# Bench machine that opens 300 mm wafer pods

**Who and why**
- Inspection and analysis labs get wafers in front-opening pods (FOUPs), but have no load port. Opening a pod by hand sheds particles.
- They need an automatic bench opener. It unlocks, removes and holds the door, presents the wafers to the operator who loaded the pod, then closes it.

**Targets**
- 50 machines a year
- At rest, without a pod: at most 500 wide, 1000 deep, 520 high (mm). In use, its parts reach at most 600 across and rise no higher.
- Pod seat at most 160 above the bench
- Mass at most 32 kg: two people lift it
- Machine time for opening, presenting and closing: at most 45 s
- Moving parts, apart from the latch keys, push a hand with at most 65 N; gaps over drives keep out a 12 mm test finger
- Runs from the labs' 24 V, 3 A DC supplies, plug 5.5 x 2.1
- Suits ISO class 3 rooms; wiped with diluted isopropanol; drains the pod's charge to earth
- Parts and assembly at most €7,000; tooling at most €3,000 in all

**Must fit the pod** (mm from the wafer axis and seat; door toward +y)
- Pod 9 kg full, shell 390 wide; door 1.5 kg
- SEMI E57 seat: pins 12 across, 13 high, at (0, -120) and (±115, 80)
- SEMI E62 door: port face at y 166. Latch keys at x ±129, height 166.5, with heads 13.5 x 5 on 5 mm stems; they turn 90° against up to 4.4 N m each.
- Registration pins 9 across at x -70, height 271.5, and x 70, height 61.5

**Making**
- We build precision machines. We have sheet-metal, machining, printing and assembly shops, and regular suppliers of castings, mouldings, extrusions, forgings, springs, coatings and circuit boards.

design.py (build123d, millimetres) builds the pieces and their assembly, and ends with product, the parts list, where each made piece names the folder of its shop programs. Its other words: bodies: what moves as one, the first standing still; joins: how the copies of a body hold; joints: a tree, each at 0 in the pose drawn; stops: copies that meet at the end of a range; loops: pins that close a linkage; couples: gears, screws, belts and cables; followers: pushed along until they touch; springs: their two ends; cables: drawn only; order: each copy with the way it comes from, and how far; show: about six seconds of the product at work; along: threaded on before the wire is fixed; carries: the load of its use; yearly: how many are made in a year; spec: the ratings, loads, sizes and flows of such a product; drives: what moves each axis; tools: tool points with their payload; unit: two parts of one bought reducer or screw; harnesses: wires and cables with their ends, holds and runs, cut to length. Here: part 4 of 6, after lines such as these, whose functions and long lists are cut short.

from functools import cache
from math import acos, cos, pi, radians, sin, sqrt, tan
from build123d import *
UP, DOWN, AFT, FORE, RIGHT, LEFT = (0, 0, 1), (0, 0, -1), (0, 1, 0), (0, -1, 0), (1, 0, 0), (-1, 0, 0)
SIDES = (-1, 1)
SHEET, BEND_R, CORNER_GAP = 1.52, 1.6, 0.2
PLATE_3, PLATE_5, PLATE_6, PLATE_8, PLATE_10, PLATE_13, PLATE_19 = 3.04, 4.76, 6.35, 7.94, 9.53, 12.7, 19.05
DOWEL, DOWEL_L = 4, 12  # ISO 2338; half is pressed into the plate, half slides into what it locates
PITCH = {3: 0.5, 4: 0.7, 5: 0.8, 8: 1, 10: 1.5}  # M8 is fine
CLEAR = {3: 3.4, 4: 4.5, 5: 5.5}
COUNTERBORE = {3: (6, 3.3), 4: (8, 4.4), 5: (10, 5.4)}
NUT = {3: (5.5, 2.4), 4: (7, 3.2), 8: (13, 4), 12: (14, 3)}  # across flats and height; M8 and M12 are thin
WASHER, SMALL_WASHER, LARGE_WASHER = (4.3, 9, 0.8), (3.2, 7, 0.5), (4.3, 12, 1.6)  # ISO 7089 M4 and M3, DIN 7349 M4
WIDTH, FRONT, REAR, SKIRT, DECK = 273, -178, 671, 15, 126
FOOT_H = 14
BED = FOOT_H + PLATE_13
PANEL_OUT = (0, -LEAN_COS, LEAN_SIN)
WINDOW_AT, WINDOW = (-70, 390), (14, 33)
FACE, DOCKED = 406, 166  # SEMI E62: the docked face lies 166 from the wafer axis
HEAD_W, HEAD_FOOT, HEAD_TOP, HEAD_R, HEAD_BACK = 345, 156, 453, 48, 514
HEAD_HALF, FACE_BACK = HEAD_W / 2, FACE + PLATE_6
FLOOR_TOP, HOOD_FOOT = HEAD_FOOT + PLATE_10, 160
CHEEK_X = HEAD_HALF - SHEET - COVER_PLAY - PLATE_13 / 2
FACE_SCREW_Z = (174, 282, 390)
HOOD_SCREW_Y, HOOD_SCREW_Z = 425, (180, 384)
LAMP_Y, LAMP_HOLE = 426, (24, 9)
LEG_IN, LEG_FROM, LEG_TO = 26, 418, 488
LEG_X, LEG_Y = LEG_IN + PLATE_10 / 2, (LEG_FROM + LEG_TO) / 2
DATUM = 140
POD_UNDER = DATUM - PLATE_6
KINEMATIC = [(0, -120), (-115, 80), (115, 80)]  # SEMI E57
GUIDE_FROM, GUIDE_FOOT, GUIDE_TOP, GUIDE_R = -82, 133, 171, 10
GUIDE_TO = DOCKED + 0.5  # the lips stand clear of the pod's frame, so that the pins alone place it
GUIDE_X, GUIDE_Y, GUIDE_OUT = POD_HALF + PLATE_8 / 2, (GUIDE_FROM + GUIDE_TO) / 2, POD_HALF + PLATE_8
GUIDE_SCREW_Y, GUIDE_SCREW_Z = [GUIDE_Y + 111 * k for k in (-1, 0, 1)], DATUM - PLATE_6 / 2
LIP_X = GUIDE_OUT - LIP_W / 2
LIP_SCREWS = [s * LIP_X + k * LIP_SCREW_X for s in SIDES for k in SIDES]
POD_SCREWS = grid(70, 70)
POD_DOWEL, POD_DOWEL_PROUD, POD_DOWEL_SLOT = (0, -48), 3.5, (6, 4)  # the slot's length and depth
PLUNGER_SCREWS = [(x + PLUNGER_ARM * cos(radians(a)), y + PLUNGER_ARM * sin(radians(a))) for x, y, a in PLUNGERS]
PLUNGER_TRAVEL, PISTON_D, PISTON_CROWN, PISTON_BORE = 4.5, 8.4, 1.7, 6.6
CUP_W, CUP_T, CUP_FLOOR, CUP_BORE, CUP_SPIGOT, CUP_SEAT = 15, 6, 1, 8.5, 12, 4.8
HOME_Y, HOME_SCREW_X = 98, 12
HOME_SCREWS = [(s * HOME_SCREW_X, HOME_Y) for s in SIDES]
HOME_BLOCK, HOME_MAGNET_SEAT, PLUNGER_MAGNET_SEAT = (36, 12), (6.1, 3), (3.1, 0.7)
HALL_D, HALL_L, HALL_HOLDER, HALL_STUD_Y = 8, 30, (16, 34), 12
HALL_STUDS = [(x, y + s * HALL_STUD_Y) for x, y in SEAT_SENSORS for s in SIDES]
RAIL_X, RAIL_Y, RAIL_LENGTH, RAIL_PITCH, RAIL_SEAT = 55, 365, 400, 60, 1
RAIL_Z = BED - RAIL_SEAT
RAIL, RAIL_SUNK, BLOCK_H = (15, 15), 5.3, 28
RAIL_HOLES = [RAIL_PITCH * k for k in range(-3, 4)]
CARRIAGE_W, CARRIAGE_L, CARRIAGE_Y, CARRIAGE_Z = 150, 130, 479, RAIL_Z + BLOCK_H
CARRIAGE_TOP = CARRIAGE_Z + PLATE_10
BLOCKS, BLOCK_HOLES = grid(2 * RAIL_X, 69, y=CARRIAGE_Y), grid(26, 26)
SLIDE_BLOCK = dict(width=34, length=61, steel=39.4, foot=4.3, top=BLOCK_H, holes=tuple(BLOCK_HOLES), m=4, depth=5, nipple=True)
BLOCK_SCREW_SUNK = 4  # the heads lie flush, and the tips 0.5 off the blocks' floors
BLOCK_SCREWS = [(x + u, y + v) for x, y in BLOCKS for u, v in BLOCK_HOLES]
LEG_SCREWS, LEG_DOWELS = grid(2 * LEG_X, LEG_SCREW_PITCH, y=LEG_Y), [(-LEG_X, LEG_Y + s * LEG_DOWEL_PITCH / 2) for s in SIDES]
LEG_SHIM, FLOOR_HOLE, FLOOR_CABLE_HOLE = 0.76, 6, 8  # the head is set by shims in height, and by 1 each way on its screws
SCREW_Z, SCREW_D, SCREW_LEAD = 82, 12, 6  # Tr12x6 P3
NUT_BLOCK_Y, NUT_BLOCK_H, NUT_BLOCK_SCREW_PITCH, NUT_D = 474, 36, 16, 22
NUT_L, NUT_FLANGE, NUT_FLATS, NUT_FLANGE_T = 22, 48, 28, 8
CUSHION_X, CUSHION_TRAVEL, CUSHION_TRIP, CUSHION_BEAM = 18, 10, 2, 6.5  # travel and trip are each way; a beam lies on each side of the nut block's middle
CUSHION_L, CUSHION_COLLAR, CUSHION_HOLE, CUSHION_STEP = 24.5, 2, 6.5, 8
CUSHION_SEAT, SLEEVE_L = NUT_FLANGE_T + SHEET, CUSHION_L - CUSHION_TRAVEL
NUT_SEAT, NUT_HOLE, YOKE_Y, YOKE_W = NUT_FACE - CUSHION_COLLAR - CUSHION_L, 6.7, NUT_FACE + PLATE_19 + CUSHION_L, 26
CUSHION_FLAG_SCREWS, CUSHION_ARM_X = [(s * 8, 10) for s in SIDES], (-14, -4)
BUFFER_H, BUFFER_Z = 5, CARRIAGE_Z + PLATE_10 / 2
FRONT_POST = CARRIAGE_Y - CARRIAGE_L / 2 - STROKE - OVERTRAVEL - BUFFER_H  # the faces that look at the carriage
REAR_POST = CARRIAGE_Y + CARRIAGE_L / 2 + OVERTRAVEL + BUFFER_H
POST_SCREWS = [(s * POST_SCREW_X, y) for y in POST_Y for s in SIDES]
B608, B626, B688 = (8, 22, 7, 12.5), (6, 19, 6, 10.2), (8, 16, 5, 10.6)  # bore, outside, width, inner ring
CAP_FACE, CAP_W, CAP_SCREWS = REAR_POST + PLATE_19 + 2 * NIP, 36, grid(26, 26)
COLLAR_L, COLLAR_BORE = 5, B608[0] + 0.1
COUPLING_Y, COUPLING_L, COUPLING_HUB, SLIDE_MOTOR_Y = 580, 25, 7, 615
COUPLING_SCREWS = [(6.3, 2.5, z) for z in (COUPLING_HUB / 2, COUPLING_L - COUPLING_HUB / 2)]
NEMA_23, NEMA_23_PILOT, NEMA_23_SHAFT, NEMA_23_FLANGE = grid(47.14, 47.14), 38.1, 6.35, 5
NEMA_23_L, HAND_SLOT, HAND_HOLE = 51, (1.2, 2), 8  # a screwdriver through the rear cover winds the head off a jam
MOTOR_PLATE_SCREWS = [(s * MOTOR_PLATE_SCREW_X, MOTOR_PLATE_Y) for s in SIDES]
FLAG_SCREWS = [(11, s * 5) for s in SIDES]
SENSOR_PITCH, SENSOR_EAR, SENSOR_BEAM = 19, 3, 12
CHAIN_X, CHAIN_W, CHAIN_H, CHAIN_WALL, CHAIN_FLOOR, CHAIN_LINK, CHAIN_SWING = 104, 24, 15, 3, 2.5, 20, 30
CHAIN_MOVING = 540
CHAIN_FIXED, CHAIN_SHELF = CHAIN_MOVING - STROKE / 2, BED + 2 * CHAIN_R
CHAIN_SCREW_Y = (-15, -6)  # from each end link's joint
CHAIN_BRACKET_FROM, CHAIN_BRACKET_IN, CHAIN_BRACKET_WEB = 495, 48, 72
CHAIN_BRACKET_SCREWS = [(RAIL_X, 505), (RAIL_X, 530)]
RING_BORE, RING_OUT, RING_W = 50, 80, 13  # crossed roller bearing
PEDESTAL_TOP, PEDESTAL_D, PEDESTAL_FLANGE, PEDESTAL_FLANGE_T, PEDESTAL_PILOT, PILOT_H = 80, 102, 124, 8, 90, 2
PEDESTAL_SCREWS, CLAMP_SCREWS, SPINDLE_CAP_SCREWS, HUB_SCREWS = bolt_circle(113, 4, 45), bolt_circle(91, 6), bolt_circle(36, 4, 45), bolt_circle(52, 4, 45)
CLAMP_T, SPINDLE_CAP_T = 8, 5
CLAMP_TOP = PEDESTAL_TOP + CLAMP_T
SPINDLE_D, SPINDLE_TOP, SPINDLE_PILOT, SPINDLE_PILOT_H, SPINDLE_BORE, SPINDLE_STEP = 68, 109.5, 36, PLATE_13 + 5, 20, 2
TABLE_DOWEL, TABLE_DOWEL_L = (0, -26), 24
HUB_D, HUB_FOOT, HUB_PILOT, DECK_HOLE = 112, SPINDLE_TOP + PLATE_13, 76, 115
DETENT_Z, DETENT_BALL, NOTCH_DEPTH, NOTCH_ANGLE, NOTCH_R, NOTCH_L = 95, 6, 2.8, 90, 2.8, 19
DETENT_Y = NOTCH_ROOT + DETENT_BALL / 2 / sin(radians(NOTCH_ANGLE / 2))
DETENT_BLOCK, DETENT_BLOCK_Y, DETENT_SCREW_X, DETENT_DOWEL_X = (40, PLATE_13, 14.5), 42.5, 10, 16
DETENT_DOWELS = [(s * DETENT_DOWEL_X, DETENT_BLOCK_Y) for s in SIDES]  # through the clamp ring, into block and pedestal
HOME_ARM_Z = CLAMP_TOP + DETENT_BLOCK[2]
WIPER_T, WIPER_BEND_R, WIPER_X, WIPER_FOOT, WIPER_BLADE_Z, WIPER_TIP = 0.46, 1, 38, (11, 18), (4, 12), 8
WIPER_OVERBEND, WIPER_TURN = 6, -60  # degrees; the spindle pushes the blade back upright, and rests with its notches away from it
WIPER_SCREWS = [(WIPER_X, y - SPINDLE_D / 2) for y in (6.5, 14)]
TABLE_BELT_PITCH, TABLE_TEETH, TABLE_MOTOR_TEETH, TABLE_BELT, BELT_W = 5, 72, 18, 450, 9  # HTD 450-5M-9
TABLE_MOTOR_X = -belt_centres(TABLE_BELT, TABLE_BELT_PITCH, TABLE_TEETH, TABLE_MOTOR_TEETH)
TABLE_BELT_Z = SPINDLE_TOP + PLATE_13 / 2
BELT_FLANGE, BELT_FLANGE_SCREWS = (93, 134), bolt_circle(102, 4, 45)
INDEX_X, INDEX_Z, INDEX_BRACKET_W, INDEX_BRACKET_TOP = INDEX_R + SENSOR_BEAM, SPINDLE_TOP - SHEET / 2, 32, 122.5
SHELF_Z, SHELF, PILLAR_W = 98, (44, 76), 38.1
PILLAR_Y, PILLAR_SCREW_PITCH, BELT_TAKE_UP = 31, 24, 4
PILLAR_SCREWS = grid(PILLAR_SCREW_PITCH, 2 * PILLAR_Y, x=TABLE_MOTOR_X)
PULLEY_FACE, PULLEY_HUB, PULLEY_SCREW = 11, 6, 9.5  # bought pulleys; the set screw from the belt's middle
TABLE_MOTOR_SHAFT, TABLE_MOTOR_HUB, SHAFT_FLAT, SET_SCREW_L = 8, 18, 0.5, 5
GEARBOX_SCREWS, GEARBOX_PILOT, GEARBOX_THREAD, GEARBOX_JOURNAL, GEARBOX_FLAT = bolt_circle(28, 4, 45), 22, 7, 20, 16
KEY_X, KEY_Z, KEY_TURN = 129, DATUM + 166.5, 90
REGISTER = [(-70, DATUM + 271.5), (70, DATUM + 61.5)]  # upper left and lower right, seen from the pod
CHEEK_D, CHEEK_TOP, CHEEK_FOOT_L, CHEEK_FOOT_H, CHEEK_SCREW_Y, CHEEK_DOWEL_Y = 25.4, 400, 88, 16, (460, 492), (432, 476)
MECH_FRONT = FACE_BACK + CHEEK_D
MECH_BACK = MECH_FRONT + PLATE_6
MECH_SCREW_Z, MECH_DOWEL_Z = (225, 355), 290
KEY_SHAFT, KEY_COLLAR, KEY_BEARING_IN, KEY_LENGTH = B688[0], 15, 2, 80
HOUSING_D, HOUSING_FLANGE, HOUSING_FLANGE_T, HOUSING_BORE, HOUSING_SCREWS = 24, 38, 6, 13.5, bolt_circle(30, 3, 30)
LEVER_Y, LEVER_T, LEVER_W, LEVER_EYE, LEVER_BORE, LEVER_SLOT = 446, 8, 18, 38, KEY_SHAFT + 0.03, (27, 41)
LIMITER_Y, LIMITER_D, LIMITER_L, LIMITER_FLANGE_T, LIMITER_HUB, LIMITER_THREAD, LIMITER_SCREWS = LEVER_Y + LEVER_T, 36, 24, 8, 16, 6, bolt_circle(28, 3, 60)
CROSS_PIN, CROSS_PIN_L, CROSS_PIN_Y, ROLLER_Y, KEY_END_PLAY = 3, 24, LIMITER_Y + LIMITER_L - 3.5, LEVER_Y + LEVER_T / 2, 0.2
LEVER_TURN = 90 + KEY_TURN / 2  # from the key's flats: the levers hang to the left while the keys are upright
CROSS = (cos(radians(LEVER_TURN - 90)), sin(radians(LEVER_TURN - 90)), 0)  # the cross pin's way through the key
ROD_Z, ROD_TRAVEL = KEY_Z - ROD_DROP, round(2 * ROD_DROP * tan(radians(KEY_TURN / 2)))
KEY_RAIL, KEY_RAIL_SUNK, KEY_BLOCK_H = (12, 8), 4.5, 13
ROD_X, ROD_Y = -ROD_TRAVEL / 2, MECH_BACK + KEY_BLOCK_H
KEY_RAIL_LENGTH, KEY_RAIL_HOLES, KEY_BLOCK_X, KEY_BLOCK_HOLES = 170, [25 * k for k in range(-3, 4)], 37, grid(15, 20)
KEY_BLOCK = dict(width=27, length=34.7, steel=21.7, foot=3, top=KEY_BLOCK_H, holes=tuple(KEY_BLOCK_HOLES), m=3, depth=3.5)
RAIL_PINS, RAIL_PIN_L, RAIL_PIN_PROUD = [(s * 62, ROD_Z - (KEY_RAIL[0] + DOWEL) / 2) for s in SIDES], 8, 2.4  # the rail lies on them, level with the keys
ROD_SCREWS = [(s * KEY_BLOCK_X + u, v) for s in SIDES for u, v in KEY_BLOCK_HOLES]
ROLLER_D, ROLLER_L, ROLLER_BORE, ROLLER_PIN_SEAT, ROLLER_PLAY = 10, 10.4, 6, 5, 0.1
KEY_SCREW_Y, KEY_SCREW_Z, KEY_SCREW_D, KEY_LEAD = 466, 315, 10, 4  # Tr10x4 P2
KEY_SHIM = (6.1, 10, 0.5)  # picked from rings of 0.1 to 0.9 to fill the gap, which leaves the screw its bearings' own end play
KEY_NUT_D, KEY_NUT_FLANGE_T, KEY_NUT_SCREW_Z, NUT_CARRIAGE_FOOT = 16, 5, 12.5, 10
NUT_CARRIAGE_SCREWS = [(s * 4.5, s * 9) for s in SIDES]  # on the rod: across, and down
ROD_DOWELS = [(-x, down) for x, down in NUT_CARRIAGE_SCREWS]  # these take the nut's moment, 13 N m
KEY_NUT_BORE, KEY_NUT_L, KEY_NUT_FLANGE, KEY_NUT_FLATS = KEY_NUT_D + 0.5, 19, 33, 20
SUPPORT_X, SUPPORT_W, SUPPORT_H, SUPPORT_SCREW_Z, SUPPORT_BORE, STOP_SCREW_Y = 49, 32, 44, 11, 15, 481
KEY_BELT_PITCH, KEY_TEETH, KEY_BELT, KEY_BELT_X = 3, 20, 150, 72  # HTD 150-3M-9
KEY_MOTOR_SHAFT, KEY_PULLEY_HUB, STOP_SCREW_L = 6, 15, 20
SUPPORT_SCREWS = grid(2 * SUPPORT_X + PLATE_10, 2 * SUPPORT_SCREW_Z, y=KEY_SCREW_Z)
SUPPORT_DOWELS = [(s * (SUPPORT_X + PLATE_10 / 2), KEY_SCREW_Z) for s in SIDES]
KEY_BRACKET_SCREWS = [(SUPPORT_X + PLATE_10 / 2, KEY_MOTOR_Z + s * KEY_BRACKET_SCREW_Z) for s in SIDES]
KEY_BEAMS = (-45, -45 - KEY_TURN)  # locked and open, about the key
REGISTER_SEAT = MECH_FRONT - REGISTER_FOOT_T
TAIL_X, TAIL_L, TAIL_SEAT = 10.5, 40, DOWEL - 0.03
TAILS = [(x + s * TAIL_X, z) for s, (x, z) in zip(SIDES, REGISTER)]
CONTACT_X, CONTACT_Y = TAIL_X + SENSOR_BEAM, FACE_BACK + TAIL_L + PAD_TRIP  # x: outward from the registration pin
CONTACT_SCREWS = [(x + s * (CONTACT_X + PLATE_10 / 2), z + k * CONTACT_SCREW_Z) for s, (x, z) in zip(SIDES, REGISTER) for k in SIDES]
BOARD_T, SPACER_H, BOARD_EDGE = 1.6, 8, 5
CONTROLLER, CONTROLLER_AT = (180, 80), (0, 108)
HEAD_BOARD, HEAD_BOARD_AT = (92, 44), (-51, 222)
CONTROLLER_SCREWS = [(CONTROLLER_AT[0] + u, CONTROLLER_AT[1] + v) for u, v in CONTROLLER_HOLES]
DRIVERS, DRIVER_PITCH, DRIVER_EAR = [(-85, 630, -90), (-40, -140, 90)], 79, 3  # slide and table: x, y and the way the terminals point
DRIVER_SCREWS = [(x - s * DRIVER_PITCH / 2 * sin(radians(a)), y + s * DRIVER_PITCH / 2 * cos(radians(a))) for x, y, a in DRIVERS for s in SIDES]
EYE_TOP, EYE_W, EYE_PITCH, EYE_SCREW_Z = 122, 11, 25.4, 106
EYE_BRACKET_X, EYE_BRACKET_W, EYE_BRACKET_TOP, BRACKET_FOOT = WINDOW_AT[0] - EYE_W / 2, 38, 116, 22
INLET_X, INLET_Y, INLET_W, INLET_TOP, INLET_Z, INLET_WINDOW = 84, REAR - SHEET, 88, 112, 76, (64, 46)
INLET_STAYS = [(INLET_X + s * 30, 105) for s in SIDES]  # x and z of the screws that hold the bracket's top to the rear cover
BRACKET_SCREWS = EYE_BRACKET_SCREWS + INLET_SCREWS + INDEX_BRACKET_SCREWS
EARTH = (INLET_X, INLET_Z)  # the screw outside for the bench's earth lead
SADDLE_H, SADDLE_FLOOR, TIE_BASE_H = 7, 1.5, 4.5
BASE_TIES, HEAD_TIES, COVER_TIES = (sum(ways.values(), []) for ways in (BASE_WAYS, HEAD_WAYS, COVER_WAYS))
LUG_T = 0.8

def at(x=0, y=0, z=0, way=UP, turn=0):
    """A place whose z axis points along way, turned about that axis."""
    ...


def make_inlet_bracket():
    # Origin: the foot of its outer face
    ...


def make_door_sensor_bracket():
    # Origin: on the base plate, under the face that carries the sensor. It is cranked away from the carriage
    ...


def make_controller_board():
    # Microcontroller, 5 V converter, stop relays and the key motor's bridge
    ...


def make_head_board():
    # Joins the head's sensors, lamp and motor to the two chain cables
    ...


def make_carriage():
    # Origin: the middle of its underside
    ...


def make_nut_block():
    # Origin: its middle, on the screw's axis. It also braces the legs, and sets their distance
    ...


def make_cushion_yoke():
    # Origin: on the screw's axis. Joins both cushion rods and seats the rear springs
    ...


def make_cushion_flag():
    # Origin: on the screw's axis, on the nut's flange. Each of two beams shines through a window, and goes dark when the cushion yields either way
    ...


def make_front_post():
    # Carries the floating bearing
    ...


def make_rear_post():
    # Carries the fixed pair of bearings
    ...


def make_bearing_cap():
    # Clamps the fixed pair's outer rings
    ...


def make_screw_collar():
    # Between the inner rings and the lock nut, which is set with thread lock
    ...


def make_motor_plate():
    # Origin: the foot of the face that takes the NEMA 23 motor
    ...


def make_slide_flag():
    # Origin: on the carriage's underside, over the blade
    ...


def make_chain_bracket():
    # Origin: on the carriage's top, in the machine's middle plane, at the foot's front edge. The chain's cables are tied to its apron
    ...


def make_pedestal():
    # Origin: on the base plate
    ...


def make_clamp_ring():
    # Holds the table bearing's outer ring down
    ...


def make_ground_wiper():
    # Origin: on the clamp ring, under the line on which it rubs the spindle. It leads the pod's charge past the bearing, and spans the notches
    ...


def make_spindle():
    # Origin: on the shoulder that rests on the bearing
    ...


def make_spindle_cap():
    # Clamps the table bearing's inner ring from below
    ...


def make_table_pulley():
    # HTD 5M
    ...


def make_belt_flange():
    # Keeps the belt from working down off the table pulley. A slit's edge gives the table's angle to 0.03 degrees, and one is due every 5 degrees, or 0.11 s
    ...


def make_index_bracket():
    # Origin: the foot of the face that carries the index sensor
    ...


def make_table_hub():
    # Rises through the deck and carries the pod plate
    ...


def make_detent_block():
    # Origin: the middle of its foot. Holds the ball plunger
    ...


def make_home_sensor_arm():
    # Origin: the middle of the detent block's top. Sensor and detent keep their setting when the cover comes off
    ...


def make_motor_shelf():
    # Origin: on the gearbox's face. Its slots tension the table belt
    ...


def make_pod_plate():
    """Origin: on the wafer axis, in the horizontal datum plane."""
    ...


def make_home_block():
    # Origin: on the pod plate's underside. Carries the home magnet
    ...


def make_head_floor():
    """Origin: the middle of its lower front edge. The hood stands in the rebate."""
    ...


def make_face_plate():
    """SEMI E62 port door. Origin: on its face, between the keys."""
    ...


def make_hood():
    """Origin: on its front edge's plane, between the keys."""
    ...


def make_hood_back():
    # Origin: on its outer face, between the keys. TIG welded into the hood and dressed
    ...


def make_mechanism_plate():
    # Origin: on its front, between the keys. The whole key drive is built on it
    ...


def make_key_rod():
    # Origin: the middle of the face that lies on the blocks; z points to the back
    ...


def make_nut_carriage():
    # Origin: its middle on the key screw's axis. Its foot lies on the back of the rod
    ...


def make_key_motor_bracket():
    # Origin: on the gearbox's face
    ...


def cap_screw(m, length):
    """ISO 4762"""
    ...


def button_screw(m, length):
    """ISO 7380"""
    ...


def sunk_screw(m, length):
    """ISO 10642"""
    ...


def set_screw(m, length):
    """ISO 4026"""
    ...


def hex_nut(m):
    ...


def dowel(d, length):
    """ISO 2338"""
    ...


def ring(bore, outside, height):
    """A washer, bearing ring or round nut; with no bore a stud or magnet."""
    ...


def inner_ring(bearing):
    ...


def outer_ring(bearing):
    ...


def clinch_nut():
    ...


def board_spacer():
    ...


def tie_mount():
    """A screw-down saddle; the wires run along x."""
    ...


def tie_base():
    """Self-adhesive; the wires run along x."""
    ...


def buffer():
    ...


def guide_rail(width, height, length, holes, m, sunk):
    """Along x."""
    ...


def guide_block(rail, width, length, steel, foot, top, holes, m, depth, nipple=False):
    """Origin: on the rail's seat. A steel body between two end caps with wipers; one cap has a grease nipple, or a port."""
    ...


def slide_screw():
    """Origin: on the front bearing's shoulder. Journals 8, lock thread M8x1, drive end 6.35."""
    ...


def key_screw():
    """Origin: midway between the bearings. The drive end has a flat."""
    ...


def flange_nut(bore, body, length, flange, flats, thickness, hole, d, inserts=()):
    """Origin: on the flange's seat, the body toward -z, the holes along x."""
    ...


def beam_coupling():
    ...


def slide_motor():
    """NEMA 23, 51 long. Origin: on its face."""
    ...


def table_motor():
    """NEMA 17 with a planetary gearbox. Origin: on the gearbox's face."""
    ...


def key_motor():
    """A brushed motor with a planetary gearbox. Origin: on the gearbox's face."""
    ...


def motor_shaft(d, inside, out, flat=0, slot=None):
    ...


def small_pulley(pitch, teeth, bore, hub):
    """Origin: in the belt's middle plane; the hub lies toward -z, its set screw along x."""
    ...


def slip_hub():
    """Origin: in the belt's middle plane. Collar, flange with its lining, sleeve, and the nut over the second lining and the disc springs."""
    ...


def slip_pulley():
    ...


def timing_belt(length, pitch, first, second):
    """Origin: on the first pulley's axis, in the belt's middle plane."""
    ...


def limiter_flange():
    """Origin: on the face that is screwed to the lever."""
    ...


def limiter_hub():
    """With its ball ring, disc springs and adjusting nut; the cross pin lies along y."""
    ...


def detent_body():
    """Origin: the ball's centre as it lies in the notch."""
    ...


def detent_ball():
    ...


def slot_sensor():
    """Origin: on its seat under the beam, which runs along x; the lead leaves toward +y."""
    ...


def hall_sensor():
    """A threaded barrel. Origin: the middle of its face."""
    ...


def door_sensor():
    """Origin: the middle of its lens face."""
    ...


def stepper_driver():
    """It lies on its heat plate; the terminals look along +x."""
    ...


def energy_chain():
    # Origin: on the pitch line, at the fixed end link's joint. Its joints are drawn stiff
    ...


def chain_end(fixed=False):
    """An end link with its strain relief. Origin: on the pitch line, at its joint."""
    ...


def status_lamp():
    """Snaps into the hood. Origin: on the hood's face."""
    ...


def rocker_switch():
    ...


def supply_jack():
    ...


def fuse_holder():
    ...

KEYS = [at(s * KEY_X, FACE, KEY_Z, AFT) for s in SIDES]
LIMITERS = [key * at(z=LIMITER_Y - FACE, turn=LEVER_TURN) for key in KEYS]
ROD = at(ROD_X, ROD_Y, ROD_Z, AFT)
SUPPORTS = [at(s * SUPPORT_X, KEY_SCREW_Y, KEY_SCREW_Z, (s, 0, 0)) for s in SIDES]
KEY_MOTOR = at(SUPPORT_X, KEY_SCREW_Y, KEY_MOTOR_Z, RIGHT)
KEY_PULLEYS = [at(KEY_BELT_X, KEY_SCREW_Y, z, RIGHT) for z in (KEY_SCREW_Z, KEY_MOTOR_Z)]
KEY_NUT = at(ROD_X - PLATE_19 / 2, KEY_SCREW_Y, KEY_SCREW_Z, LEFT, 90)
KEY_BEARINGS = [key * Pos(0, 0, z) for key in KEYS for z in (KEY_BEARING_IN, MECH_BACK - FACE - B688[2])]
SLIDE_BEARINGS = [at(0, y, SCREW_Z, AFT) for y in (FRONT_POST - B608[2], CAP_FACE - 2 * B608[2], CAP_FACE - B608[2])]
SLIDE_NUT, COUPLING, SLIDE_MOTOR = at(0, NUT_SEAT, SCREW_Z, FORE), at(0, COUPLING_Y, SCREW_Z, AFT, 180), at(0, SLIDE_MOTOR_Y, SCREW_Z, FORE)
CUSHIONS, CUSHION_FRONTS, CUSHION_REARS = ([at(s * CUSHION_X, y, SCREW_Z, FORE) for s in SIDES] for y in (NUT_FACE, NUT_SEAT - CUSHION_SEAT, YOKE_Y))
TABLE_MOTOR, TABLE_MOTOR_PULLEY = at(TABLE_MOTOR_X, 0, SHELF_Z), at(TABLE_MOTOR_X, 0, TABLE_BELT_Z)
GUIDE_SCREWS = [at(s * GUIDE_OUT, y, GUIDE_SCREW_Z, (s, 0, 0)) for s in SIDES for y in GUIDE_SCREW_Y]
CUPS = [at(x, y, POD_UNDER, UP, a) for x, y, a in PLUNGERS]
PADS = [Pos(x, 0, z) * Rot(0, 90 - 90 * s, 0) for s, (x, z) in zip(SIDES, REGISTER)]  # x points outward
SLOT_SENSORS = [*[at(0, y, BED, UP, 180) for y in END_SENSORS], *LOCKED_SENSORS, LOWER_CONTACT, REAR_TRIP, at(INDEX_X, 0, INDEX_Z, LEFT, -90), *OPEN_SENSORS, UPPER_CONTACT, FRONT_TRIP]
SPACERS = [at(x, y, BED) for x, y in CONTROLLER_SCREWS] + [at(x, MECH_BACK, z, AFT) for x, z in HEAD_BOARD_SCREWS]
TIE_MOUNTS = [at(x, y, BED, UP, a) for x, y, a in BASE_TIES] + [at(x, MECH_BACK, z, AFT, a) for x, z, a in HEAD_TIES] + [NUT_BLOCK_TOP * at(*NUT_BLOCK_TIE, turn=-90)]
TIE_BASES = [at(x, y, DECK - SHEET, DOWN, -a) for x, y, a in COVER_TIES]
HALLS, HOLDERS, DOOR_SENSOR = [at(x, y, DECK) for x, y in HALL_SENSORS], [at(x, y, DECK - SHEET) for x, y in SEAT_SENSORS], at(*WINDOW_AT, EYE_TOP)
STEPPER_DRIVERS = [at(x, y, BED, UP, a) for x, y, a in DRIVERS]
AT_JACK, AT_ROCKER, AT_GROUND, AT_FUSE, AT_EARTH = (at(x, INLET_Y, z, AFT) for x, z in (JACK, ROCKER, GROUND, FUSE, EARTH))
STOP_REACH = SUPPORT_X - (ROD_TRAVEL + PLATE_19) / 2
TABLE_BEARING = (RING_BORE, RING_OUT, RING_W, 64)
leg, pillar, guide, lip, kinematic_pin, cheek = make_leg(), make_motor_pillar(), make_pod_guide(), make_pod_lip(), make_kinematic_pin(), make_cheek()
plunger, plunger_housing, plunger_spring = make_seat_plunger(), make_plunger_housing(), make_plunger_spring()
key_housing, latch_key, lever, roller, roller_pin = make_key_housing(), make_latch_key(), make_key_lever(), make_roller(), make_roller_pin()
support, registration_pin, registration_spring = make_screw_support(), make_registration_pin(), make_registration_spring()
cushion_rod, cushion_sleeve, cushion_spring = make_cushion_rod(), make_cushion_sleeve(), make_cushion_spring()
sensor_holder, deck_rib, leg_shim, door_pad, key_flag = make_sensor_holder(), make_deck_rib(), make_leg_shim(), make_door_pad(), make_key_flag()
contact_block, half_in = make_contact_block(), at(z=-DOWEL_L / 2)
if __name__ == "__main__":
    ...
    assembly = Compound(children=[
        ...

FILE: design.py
        *[at(s * RAIL_X, RAIL_Y, RAIL_Z, UP, 90) * guide_rail(*RAIL, RAIL_LENGTH, tuple(RAIL_HOLES), 4, RAIL_SUNK) for s in SIDES],  # Slide rail
        *[at(x, y, RAIL_Z, UP, 90 if y > CARRIAGE_Y else -90) * guide_block(RAIL, **SLIDE_BLOCK) for x, y in BLOCKS],  # Slide block
        *[at(s * RAIL_X, RAIL_Y + y, RAIL_Z + RAIL[1] - RAIL_SUNK) * cap_screw(4, 20) for s in SIDES for y in RAIL_HOLES],  # Rail screw
        at(0, CARRIAGE_Y, CARRIAGE_Z) * make_carriage(),  # Carriage-1
        *[at(x, y, CARRIAGE_TOP - BLOCK_SCREW_SUNK) * cap_screw(4, 10) for x, y in BLOCK_SCREWS],  # Block screw
        *[at(x, y, CARRIAGE_TOP) * half_in * dowel(DOWEL, DOWEL_L) for x, y in LEG_DOWELS],  # Leg dowel
        *[at(s * LEG_X, LEG_Y, CARRIAGE_TOP) * leg for s in SIDES],  # Leg
        *[at(x, y, CARRIAGE_Z + COUNTERBORE[4][1], DOWN) * cap_screw(4, 16) for x, y in LEG_SCREWS],  # Leg screw
        at(0, NUT_BLOCK_Y, SCREW_Z) * make_nut_block(),  # Nut block-1
        *[at(s * (LEG_IN + PLATE_10), NUT_BLOCK_Y, SCREW_Z + k * NUT_BLOCK_SCREW_PITCH / 2, (s, 0, 0)) * cap_screw(4, 20) for s in SIDES for k in SIDES],  # Brace screw
        at(0, CARRIAGE_Y, CARRIAGE_Z) * make_slide_flag(),  # Slide flag-1
        *[at(x, CARRIAGE_Y + y, CARRIAGE_Z - SHEET, DOWN) * button_screw(3, 8) for x, y in FLAG_SCREWS],  # Flag screw
        at(0, FRONT_POST, BED) * make_front_post(),  # Front post-1
        at(0, REAR_POST, BED) * make_rear_post(),  # Rear post-1
        *[at(x, y, FOOT_H + COUNTERBORE[5][1], DOWN) * cap_screw(5, 16) for x, y in POST_SCREWS],  # Post screw
        *[at(0, y, BUFFER_Z, out) * buffer() for y, out in ((FRONT_POST, AFT), (REAR_POST, FORE))],  # Buffer

        at(0, FRONT_POST, SCREW_Z, AFT) * slide_screw(),  # Slide lead screw-1
        SLIDE_NUT * flange_nut(SCREW_D, NUT_D, NUT_L, NUT_FLANGE, NUT_FLATS, NUT_FLANGE_T, CUSHION_X, NUT_HOLE, CUSHION_FLAG_SCREWS),  # Slide nut-1
        at(0, NUT_SEAT - NUT_FLANGE_T, SCREW_Z) * make_cushion_flag(),  # Cushion flag-1
        *[SLIDE_NUT * at(x, y, CUSHION_SEAT) * button_screw(3, 8) for x, y in CUSHION_FLAG_SCREWS],  # Cushion flag screw
        *[p * cushion_rod for p in CUSHIONS],  # Cushion rod
        *[p * cushion_sleeve for p in CUSHION_REARS],  # Cushion sleeve
        *[p * cushion_spring for p in CUSHION_REARS],  # Cushion spring
        *[p * at(z=CUSHION_COLLAR) * cushion_spring for p in CUSHIONS],  # Cushion spring
        at(0, YOKE_Y, SCREW_Z, AFT) * make_cushion_yoke(),  # Cushion yoke-1
        *[p * at(z=-PLATE_3, way=DOWN) * cap_screw(4, 25) for p in CUSHION_REARS],  # Cushion screw
        *[p * ring(*WASHER) for p in CUSHION_FRONTS],  # Cushion washer
        *[p * at(z=WASHER[2]) * cap_screw(4, 8) for p in CUSHION_FRONTS],  # Cushion end screw
        *[p * inner_ring(B608) for p in SLIDE_BEARINGS],  # Slide bearing inner
        *[p * outer_ring(B608) for p in SLIDE_BEARINGS],  # Slide bearing outer
        at(0, CAP_FACE, SCREW_Z, AFT) * make_bearing_cap(),  # Bearing cap-1
        *[at(x, CAP_FACE + PLATE_5, SCREW_Z + z, AFT) * cap_screw(3, 12) for x, z in CAP_SCREWS],  # Bearing cap screw
        at(0, CAP_FACE, SCREW_Z, AFT) * make_screw_collar(),  # Screw collar-1
        at(0, CAP_FACE + COLLAR_L, SCREW_Z, AFT) * hex_nut(8),  # Lock nut-1
        COUPLING * beam_coupling(),  # Coupling-1
        *[COUPLING * at(*p, AFT) * cap_screw(3, 8) for p in COUPLING_SCREWS],  # Coupling screw
        at(0, SLIDE_MOTOR_Y, BED) * make_motor_plate(),  # Motor plate-1
        *[at(x, y, FOOT_H + COUNTERBORE[4][1], DOWN) * cap_screw(4, 16) for x, y in MOTOR_PLATE_SCREWS],  # Motor plate screw
        SLIDE_MOTOR * slide_motor(),  # Slide motor case-1
        SLIDE_MOTOR * motor_shaft(NEMA_23_SHAFT, inside=NEMA_23_L, out=21, slot=HAND_SLOT),  # Slide motor shaft-1
        *[SLIDE_MOTOR * at(x, y, -NEMA_23_FLANGE, DOWN) * cap_screw(4, 12) for x, y in NEMA_23],  # Slide motor screw
        *[p * slot_sensor() for p in SLOT_SENSORS],  # Slot sensor
        *[p * at(s * SENSOR_PITCH / 2, 0, SENSOR_EAR) * cap_screw(3, 8) for p in SLOT_SENSORS for s in SIDES],  # Sensor screw
        at(0, CHAIN_BRACKET_FROM, CARRIAGE_TOP) * make_chain_bracket(),  # Chain bracket-1
        *[at(x, y, CARRIAGE_TOP + SHEET) * button_screw(4, 10) for x, y in CHAIN_BRACKET_SCREWS],  # Bracket screw
        at(CHAIN_X, CHAIN_FIXED, BED + CHAIN_H / 2) * energy_chain(),  # Energy chain-1
        at(CHAIN_X, CHAIN_MOVING, CHAIN_SHELF + CHAIN_H / 2) * chain_end(),  # Chain end-1
        *[at(CHAIN_X, end + y, z + CHAIN_FLOOR) * sunk_screw(3, 8) for end, z in ((CHAIN_FIXED, BED), (CHAIN_MOVING, CHAIN_SHELF)) for y in CHAIN_SCREW_Y],  # Chain screw
        *[at(CHAIN_X, CHAIN_MOVING + y, CHAIN_SHELF - SHEET, DOWN) * hex_nut(3) for y in CHAIN_SCREW_Y],  # Chain nut

        at(z=BED) * make_pedestal(),  # Pedestal-1
        *[at(x, y, BED + PEDESTAL_FLANGE_T) * cap_screw(5, 20) for x, y in PEDESTAL_SCREWS],  # Pedestal screw
        at(z=PEDESTAL_TOP - RING_W) * inner_ring(TABLE_BEARING),  # Table bearing inner-1
        at(z=PEDESTAL_TOP - RING_W) * outer_ring(TABLE_BEARING),  # Table bearing outer-1
        at(z=PEDESTAL_TOP) * make_clamp_ring(),  # Clamp ring-1
        *[at(x, y, CLAMP_TOP - COUNTERBORE[4][1]) * cap_screw(4, 12) for x, y in CLAMP_SCREWS],  # Clamp ring screw
        *[at(x, y, PEDESTAL_TOP) * half_in * dowel(DOWEL, DOWEL_L + CLAMP_T) for x, y in DETENT_DOWELS],  # Detent dowel
        at(turn=WIPER_TURN) * at(0, -SPINDLE_D / 2, CLAMP_TOP) * make_ground_wiper(),  # Ground wiper-1
        *[at(turn=WIPER_TURN) * at(x, y, CLAMP_TOP + WIPER_T) * button_screw(3, 6) for x, y in WIPER_SCREWS],  # Wiper screw
        at(z=PEDESTAL_TOP) * make_spindle(),  # Spindle-1
        at(z=PEDESTAL_TOP - RING_W, way=DOWN) * make_spindle_cap(),  # Spindle cap-1
        *[at(x, y, PEDESTAL_TOP - RING_W - SPINDLE_CAP_T, DOWN) * cap_screw(4, 12) for x, y in SPINDLE_CAP_SCREWS],  # Spindle cap screw
        at(z=SPINDLE_TOP) * make_table_pulley(),  # Table pulley-1
        at(z=SPINDLE_TOP - SHEET) * make_belt_flange(),  # Belt flange-1
        *[at(x, y, SPINDLE_TOP - SHEET, DOWN) * button_screw(3, 8) for x, y in BELT_FLANGE_SCREWS],  # Belt flange screw
        at(*TABLE_DOWEL, TABLE_BELT_Z - TABLE_DOWEL_L / 2) * dowel(DOWEL, TABLE_DOWEL_L),  # Table dowel-1
        at(z=HUB_FOOT) * make_table_hub(),  # Table hub-1
        *[at(x, y, POD_UNDER + PILOT_H - COUNTERBORE[5][1]) * cap_screw(5, 30) for x, y in HUB_SCREWS],  # Hub screw
        at(*POD_DOWEL, POD_UNDER + POD_DOWEL_PROUD, DOWN) * dowel(DOWEL, DOWEL_L),  # Hub dowel-1
        at(0, DETENT_BLOCK_Y, CLAMP_TOP) * make_detent_block(),  # Detent block-1
        at(0, DETENT_BLOCK_Y, HOME_ARM_Z) * make_home_sensor_arm(),  # Home sensor arm-1
        *[at(s * DETENT_SCREW_X, DETENT_BLOCK_Y, HOME_ARM_Z + PLATE_3) * button_screw(4, 25) for s in SIDES],  # Detent screw
        at(0, DETENT_Y, DETENT_Z, AFT) * detent_body(),  # Detent body-1
        at(0, DETENT_Y, DETENT_Z) * detent_ball(),  # Detent ball-1
        *[at(TABLE_MOTOR_X, s * PILLAR_Y, BED) * pillar for s in SIDES],  # Motor pillar
        *[at(x, y, FOOT_H + COUNTERBORE[4][1], DOWN) * cap_screw(4, 16) for x, y in PILLAR_SCREWS],  # Pillar screw
        TABLE_MOTOR * make_motor_shelf(),  # Motor shelf-1
        *[at(x, y, SHELF_Z + PLATE_5) * ring(*WASHER) for x, y in PILLAR_SCREWS],  # Shelf washer
        *[at(x, y, SHELF_Z + PLATE_5 + WASHER[2]) * cap_screw(4, 12) for x, y in PILLAR_SCREWS],  # Shelf screw
        TABLE_MOTOR * table_motor(),  # Table motor case-1
        TABLE_MOTOR * motor_shaft(TABLE_MOTOR_SHAFT, GEARBOX_JOURNAL, out=20, flat=GEARBOX_FLAT),  # Table motor shaft-1
        *[TABLE_MOTOR * at(x, y, PLATE_5) * sunk_screw(3, 10) for x, y in GEARBOX_SCREWS],  # Table motor screw
        TABLE_MOTOR_PULLEY * slip_hub(),  # Slip hub-1
        TABLE_MOTOR_PULLEY * slip_pulley(),  # Table motor pulley-1
        TABLE_MOTOR_PULLEY * at(TABLE_MOTOR_SHAFT / 2 - SHAFT_FLAT + SET_SCREW_L, 0, -PULLEY_SCREW, RIGHT) * set_screw(3, SET_SCREW_L),  # Pulley set screw-1
        at(z=TABLE_BELT_Z, turn=180) * timing_belt(TABLE_BELT, TABLE_BELT_PITCH, TABLE_TEETH, TABLE_MOTOR_TEETH),  # Table belt-1

        at(z=DATUM) * make_pod_plate(),  # Pod plate-1
        *[at(x, y, DATUM) * sunk_screw(4, 16) for x, y in POD_SCREWS],  # Pod plate screw
        *[at(s * GUIDE_X, GUIDE_Y, GUIDE_FOOT, UP, 90 - 90 * s) * guide for s in SIDES],  # Pod guide
        *[p * ring(*SMALL_WASHER) for p in GUIDE_SCREWS],  # Guide washer
        *[p * at(z=SMALL_WASHER[2]) * button_screw(3, 16) for p in GUIDE_SCREWS],  # Guide screw
        *[at(s * LIP_X, GUIDE_TO, GUIDE_FOOT) * lip for s in SIDES],  # Pod lip
        *[at(x, GUIDE_TO + PLATE_6, GUIDE_SCREW_Z, AFT) * button_screw(3, 12) for x in LIP_SCREWS],  # Lip screw
        *[at(x, y, DATUM) * kinematic_pin for x, y in KINEMATIC],  # Kinematic pin
        *[at(x, y, POD_UNDER, DOWN) * button_screw(4, 10) for x, y in KINEMATIC],  # Pin screw
        *[p * plunger_housing for p in CUPS],  # Plunger housing
        *[p * at(z=CUP_SEAT) * plunger for p in CUPS],  # Seat plunger
        *[p * at(z=CUP_FLOOR - CUP_T) * plunger_spring for p in CUPS],  # Plunger spring
        *[p * at(z=CUP_SEAT - PISTON_CROWN + PLUNGER_MAGNET_SEAT[1], way=DOWN) * ring(0, 3, 3) for p in CUPS],  # Plunger magnet
        *[at(x, y, POD_UNDER - CUP_T, DOWN) * sunk_screw(3, 12) for x, y in PLUNGER_SCREWS + HOME_SCREWS],  # Under screw
        at(0, HOME_Y, POD_UNDER) * make_home_block(),  # Home block-1
        at(0, HOME_Y, POD_UNDER - CUP_T) * ring(0, 6, 3),  # Home magnet-1

        at(0, FACE_BACK, HEAD_FOOT) * make_head_floor(),  # Head floor-1
        *[at(s * LEG_X, LEG_Y, HEAD_FOOT - LEG_SHIM, UP, 90 - 90 * s) * leg_shim for s in SIDES],  # Leg shim
        *[at(x, y, FLOOR_TOP) * ring(*LARGE_WASHER) for x, y in LEG_SCREWS],  # Floor washer
        *[at(x, y, FLOOR_TOP + LARGE_WASHER[2]) * cap_screw(4, 20) for x, y in LEG_SCREWS],  # Floor screw
        *[at(s * CHEEK_X, y, FLOOR_TOP) * half_in * dowel(DOWEL, DOWEL_L) for s in SIDES for y in CHEEK_DOWEL_Y],  # Cheek dowel
        *[at(s * CHEEK_X, FACE_BACK, FLOOR_TOP) * cheek for s in SIDES],  # Cheek
        *[at(s * CHEEK_X, y, FLOOR_TOP + CHEEK_FOOT_H) * cap_screw(5, 25) for s in SIDES for y in CHEEK_SCREW_Y],  # Cheek screw
        at(0, FACE, KEY_Z) * make_face_plate(),  # Face plate-1
        *[at(s * CHEEK_X, FACE, z, FORE) * sunk_screw(4, 16) for s in SIDES for z in FACE_SCREW_Z],  # Face screw
        at(0, FACE_BACK, KEY_Z) * make_hood(),  # Hood-1
        at(0, HEAD_BACK, KEY_Z) * make_hood_back(),  # Hood back-1
        *[at(s * HEAD_HALF, HOOD_SCREW_Y, z, (s, 0, 0)) * button_screw(3, 8) for s in SIDES for z in HOOD_SCREW_Z],  # Hood screw
        at(0, LAMP_Y, HEAD_TOP) * status_lamp(),  # Status lamp-1
        at(0, MECH_FRONT, KEY_Z) * make_mechanism_plate(),  # Mechanism plate-1
        *[at(s * CHEEK_X, MECH_FRONT, MECH_DOWEL_Z, FORE) * half_in * dowel(DOWEL, DOWEL_L) for s in SIDES],  # Mechanism dowel
        *[at(s * CHEEK_X, MECH_BACK, z, AFT) * cap_screw(4, 16) for s in SIDES for z in MECH_SCREW_Z],  # Mechanism screw
        *[at(x, FACE, z, AFT) * registration_pin for x, z in REGISTER],  # Registration pin
        *[at(x, MECH_BACK, z, AFT) * ring(*LARGE_WASHER) for x, z in REGISTER],  # Registration washer
        *[at(x, MECH_BACK + LARGE_WASHER[2], z, AFT) * button_screw(4, 12) for x, z in REGISTER],  # Registration screw
        *[at(x, REGISTER_SEAT, z, FORE) * registration_spring for x, z in REGISTER],  # Registration spring
        *[p * at(0, FACE, 0, AFT) * door_pad for p in PADS],  # Door pad
        *[at(x, FACE_BACK, z, AFT) * dowel(DOWEL, TAIL_L) for x, z in TAILS],  # Pad tail
        *[p * at(CONTACT_X, MECH_BACK) * contact_block for p in PADS],  # Contact block
        *[at(x, MECH_FRONT, z, FORE) * cap_screw(3, 12) for x, z in CONTACT_SCREWS],  # Contact block screw

        *[p * key_housing for p in KEYS],  # Key housing
        *[p * at(x, y, MECH_BACK - FACE) * sunk_screw(3, 12) for p in KEYS for x, y in HOUSING_SCREWS],  # Housing screw
        *[p * inner_ring(B688) for p in KEY_BEARINGS],  # Key bearing inner
        *[p * outer_ring(B688) for p in KEY_BEARINGS],  # Key bearing outer
        *[p * latch_key for p in KEYS],  # Latch key
        *[p * at(z=LEVER_Y - FACE, turn=LEVER_TURN) * lever for p in KEYS],  # Key lever
        *[p * limiter_flange() for p in LIMITERS],  # Limiter flange
        *[p * limiter_hub() for p in LIMITERS],  # Limiter hub
        *[p * at(x, y, -LEVER_T, DOWN) * sunk_screw(3, 12) for p in LIMITERS for x, y in LIMITER_SCREWS],  # Limiter screw
        *[p * at(z=CROSS_PIN_Y - FACE, way=CROSS) * at(z=-CROSS_PIN_L / 2) * dowel(CROSS_PIN, CROSS_PIN_L) for p in KEYS],  # Cross pin
        *[p * at(z=KEY_LENGTH, turn=KEY_BEAMS[0]) * key_flag for p in KEYS],  # Key flag
        *[p * at(z=KEY_LENGTH + SHEET) * button_screw(3, 6) for p in KEYS],  # Key flag screw
        *[at(x, MECH_BACK + RAIL_PIN_PROUD, z, FORE) * dowel(DOWEL, RAIL_PIN_L) for x, z in RAIL_PINS],  # Rail pin
        at(0, MECH_BACK, ROD_Z, AFT) * guide_rail(*KEY_RAIL, KEY_RAIL_LENGTH, tuple(KEY_RAIL_HOLES), 3, KEY_RAIL_SUNK),  # Key rail-1
        *[at(ROD_X + s * KEY_BLOCK_X, MECH_BACK, ROD_Z, AFT) * guide_block(KEY_RAIL, **KEY_BLOCK) for s in SIDES],  # Key block
        *[at(x, MECH_BACK + KEY_RAIL[1] - KEY_RAIL_SUNK, ROD_Z, AFT) * cap_screw(3, 8) for x in KEY_RAIL_HOLES],  # Key rail screw
        ROD * make_key_rod(),  # Key rod-1
        *[ROD * at(x, y, PLATE_6 - COUNTERBORE[3][1]) * cap_screw(3, 6) for x, y in ROD_SCREWS],  # Rod screw
        *[ROD * at(s * KEY_X, 0, -ROLLER_PLAY, DOWN) * roller for s in SIDES],  # Roller
        *[ROD * at(s * KEY_X, 0, 0, DOWN) * roller_pin for s in SIDES],  # Roller pin
        at(ROD_X, KEY_SCREW_Y, KEY_SCREW_Z) * make_nut_carriage(),  # Nut carriage-1
        *[ROD * at(x, y, PLATE_6) * half_in * dowel(DOWEL, DOWEL_L) for x, y in ROD_DOWELS],  # Rod dowel
        *[ROD * at(x, y, PLATE_6 + NUT_CARRIAGE_FOOT) * cap_screw(4, 16) for x, y in NUT_CARRIAGE_SCREWS],  # Nut carriage screw
        at(0, KEY_SCREW_Y, KEY_SCREW_Z, RIGHT) * key_screw(),  # Key lead screw-1
        at(SUPPORT_X, KEY_SCREW_Y, KEY_SCREW_Z, LEFT) * ring(*KEY_SHIM),  # Key screw shim-1
        KEY_NUT * flange_nut(KEY_SCREW_D, KEY_NUT_D, KEY_NUT_L, KEY_NUT_FLANGE, KEY_NUT_FLATS, KEY_NUT_FLANGE_T, KEY_NUT_SCREW_Z, CLEAR[3]),  # Key nut-1
        *[KEY_NUT * at(s * KEY_NUT_SCREW_Z, 0, KEY_NUT_FLANGE_T) * cap_screw(3, 12) for s in SIDES],  # Key nut screw
        *[p * support for p in SUPPORTS],  # Screw support
        *[p * inner_ring(B626) for p in SUPPORTS],  # Support bearing inner
        *[p * outer_ring(B626) for p in SUPPORTS],  # Support bearing outer
        *[p * at(STOP_SCREW_Y - KEY_SCREW_Y, 0, STOP_SCREW_L - STOP_REACH) * set_screw(4, STOP_SCREW_L) for p in SUPPORTS],  # Stop screw
        *[p * at(STOP_SCREW_Y - KEY_SCREW_Y, 0, 0, DOWN, 90) * hex_nut(4) for p in SUPPORTS],  # Stop screw nut
        *[at(x, MECH_BACK, z, AFT) * half_in * dowel(DOWEL, DOWEL_L) for x, z in SUPPORT_DOWELS],  # Support dowel
        *[at(x, MECH_FRONT, z, FORE) * cap_screw(4, 16) for x, z in SUPPORT_SCREWS],  # Support screw
        *[at(x, MECH_FRONT, z, FORE) * ring(*WASHER) for x, z in KEY_BRACKET_SCREWS],  # Support washer
        *[at(x, MECH_FRONT - WASHER[2], z, FORE) * cap_screw(4, 16) for x, z in KEY_BRACKET_SCREWS],  # Support screw
        KEY_MOTOR * make_key_motor_bracket(),  # Key motor bracket-1
        KEY_MOTOR * key_motor(),  # Key motor case-1
        KEY_MOTOR * motor_shaft(KEY_MOTOR_SHAFT, GEARBOX_JOURNAL, out=25, flat=GEARBOX_FLAT),  # Key motor shaft-1
        *[KEY_MOTOR * at(x, y, PLATE_10 - COUNTERBORE[3][1]) * cap_screw(3, 12) for x, y in GEARBOX_SCREWS],  # Key motor screw
        *[p * small_pulley(KEY_BELT_PITCH, KEY_TEETH, KEY_MOTOR_SHAFT, KEY_PULLEY_HUB) for p in KEY_PULLEYS],  # Key pulley
        *[p * at(KEY_MOTOR_SHAFT / 2 - SHAFT_FLAT + SET_SCREW_L, 0, -PULLEY_SCREW, RIGHT) * set_screw(3, SET_SCREW_L) for p in KEY_PULLEYS],  # Pulley set screw
        KEY_PULLEYS[0] * at(turn=90) * timing_belt(KEY_BELT, KEY_BELT_PITCH, KEY_TEETH, KEY_TEETH),  # Key belt-1

        at(*CONTROLLER_AT, BED + SPACER_H) * make_controller_board(),  # Controller board-1
        at(HEAD_BOARD_AT[0], MECH_BACK + SPACER_H, HEAD_BOARD_AT[1], AFT) * make_head_board(),  # Head board-1
        *[p * board_spacer() for p in SPACERS],  # Board spacer
        *[p * at(z=SPACER_H + BOARD_T) * button_screw(3, 6) for p in SPACERS],  # Board screw
        *[p * stepper_driver() for p in STEPPER_DRIVERS],  # Stepper driver
        *[at(x, y, BED + DRIVER_EAR) * button_screw(4, 10) for x, y in DRIVER_SCREWS],  # Driver screw
        *[p * sensor_holder for p in HOLDERS],  # Sensor holder
        *[at(x, y, DECK, DOWN) * ring(0, 3, 12) for x, y in HALL_STUDS],  # Sensor stud
        *[at(x, y, DECK - SHEET - PLATE_6, DOWN) * hex_nut(3) for x, y in HALL_STUDS],  # Sensor nut
        *[p * hall_sensor() for p in HALLS],  # Hall sensor
        *[p * at(z=-PLATE_6, way=DOWN) * hex_nut(HALL_D) for p in HOLDERS],  # Barrel nut
        *[at(0, HOME_Y, z, out) * hex_nut(HALL_D) for z, out in ((HOME_ARM_Z, DOWN), (HOME_ARM_Z + PLATE_3, UP))],  # Barrel nut

        at(EYE_BRACKET_X, WINDOW_AT[1], BED) * make_door_sensor_bracket(),  # Door sensor bracket-1
        DOOR_SENSOR * door_sensor(),  # Door sensor-1
        *[at(EYE_BRACKET_X - SHEET, WINDOW_AT[1] + s * EYE_PITCH / 2, EYE_SCREW_Z, LEFT) * cap_screw(3, 10) for s in SIDES],  # Door sensor screw
        at(INLET_X, INLET_Y, BED) * make_inlet_bracket(),  # Inlet bracket-1
        at(INDEX_X, 0, BED) * make_index_bracket(),  # Index bracket-1
        *[at(INDEX_X + SHEET, 0, INDEX_Z + s * SENSOR_PITCH / 2, RIGHT) * hex_nut(3) for s in SIDES],  # Index nut
        *[at(x, y, BED + SHEET) * button_screw(4, 10) for x, y in BRACKET_SCREWS],  # Bracket screw
        *[at(x, INLET_Y - SHEET, z, FORE) * clinch_nut() for x, z in (*INLET_STAYS, EARTH)],  # Clinch nut
        *[at(x, REAR, z, AFT) * button_screw(4, 8) for x, z in INLET_STAYS],  # Inlet screw
        AT_EARTH * ring(*WASHER),  # Earth washer-1
        AT_EARTH * at(z=WASHER[2]) * button_screw(4, 8),  # Earth screw-1
        AT_JACK * supply_jack(),  # Supply jack-1
        AT_JACK * at(z=-SHEET, way=DOWN) * hex_nut(8),  # Lock nut-2
        AT_ROCKER * rocker_switch(),  # Power switch-1
        AT_FUSE * fuse_holder(),  # Fuse holder-1
        AT_FUSE * at(z=-SHEET, way=DOWN) * hex_nut(12),  # Fuse holder nut-1
        AT_GROUND * at(way=DOWN) * ring(0, 4, 12),  # Ground stud-1
        *[AT_GROUND * at(z=-SHEET - k * (NUT[4][1] + LUG_T), way=DOWN) * hex_nut(4) for k in (0, 1)],  # Ground nut
        *[p * tie_mount() for p in TIE_MOUNTS],  # Tie mount
        *[p * at(z=SADDLE_FLOOR) * button_screw(3, 6) for p in TIE_MOUNTS],  # Tie mount screw
        *[p * tie_base() for p in TIE_BASES],  # Tie base
    ])


# ---- The product


def made(material, finish, *names, **more):
    return {name: {"folder": name.lower().replace(" ", "_"), "material": material, "finish": finish, **more} for name in names}


def standard(size, *names):
    return {name: {"bought": size, "material": "stainless steel 304", "finish": "stainless steel"} for name in names}


def unit(what, finish, grams, threads=(), **more):
    return {"bought": what, "finish": finish, "grams": grams, **({"threads": list(threads)} if threads else {}), **more}


def threads(d, places, z0, z1, male=False, pitch=None):
    return [{"male": male, "d": d, "pitch": pitch or PITCH[d], "from": [x, y, z0], "to": [x, y, z1]} for x, y in places]


def hub_thread(bore, hub):
    return [{"male": False, "d": 3, "pitch": PITCH[3], "from": [hub / 2, 0, -PULLEY_SCREW], "to": [bore / 2, 0, -PULLEY_SCREW]}]


def copies(name, last, first=1):
    return [f"{name}-{k}" for k in range(first, last + 1)]


def one(*names, k=1):
    return [f"{name}-{k}" for name in names]


def put(names, way=None, travel=40, **more):
    names = [names] if isinstance(names, str) else names
    return {"put": names, **({"from": way, "travel": travel} if way else {}), **more}


def group(name, *steps):
    return {"group": name, "steps": list(steps)}


def rings(name, k):
    return one(f"{name} inner", f"{name} outer", k=k)


def joint(name, kind, on, point, axis, **more):
    return {"name": name, "type": kind, "on": on, "moves": name, "at": point, "axis": axis, **more}


ALUMINIUM, TOOLING, BENT, STAINLESS, ACETAL = "aluminium 6061-T6", "aluminium tooling plate", "aluminium 5052-H32", "stainless steel 303", "acetal (POM)"
WHITE, BLACK_ANODISED, BLACK, BRIGHT = "#f2f0e8 paint", "#262624 anodised aluminium", "#1a1a1a plastic", "stainless steel"
CENTRE = [(0, 0)]
PANEL_IN = tuple(-v for v in PANEL_OUT)
SLIDE_GUIDE = "profile rail guide size 15, 400 long, two ball blocks"
KEY_GUIDE = "miniature profile rail guide size 12, 170 long, two ball blocks"
SLIDE_SCREW_SET = "lead screw Tr12x6 P3, stainless, machined ends, with polymer flange nut"
KEY_SCREW_SET = "lead screw Tr10x4 P2, stainless, machined ends, with polymer flange nut"
SLIDE_STEPPER = "stepper motor NEMA 23, 51 long, 0.9 N m, 2 A, 24 V 20 W, shaft slotted at the rear"
TABLE_STEPPER = "stepper motor NEMA 17 with planetary gearbox 13.7:1, 3 N m, 1.2 A, 24 V 10 W"
KEY_GEARMOTOR = "DC gear motor 36 mm, 19:1, 300 rpm, 0.5 N m, 24 V 26 W"
CROSSED_ROLLER = "crossed roller bearing 50 x 80 x 13, sealed"
BALL_PLUNGER = "spring ball plunger M10, ball 6, 20 to 45 N, with thread lock"
PUSH_BUTTON = "push button switch 16 mm, square, lit, 24 V 0.3 W"
STOP_SWITCH = "emergency stop switch 22 mm, head 29, two break contacts, 24 V 3 A"
FUSE_UNIT = "panel fuse holder 5 x 20 with fuse T 2 A, UL 248-14"
TORQUE_LIMITER = "ball detent torque limiter 36 x 24, one seat a turn, pin hub, bore 8, set to 5 N m"
SLIP_CLUTCH = "friction slip clutch, bore 8, set to 1 N m, with timing pulley HTD 5M, 18 teeth"
CHAIN_UNIT = "energy chain 15 x 24, radius 38, 14 links and two end links"
BASE_SPACERS, BASE_MOUNTS, PLATE_MOUNTS = len(CONTROLLER_SCREWS), len(BASE_TIES), len(BASE_TIES + HEAD_TIES)
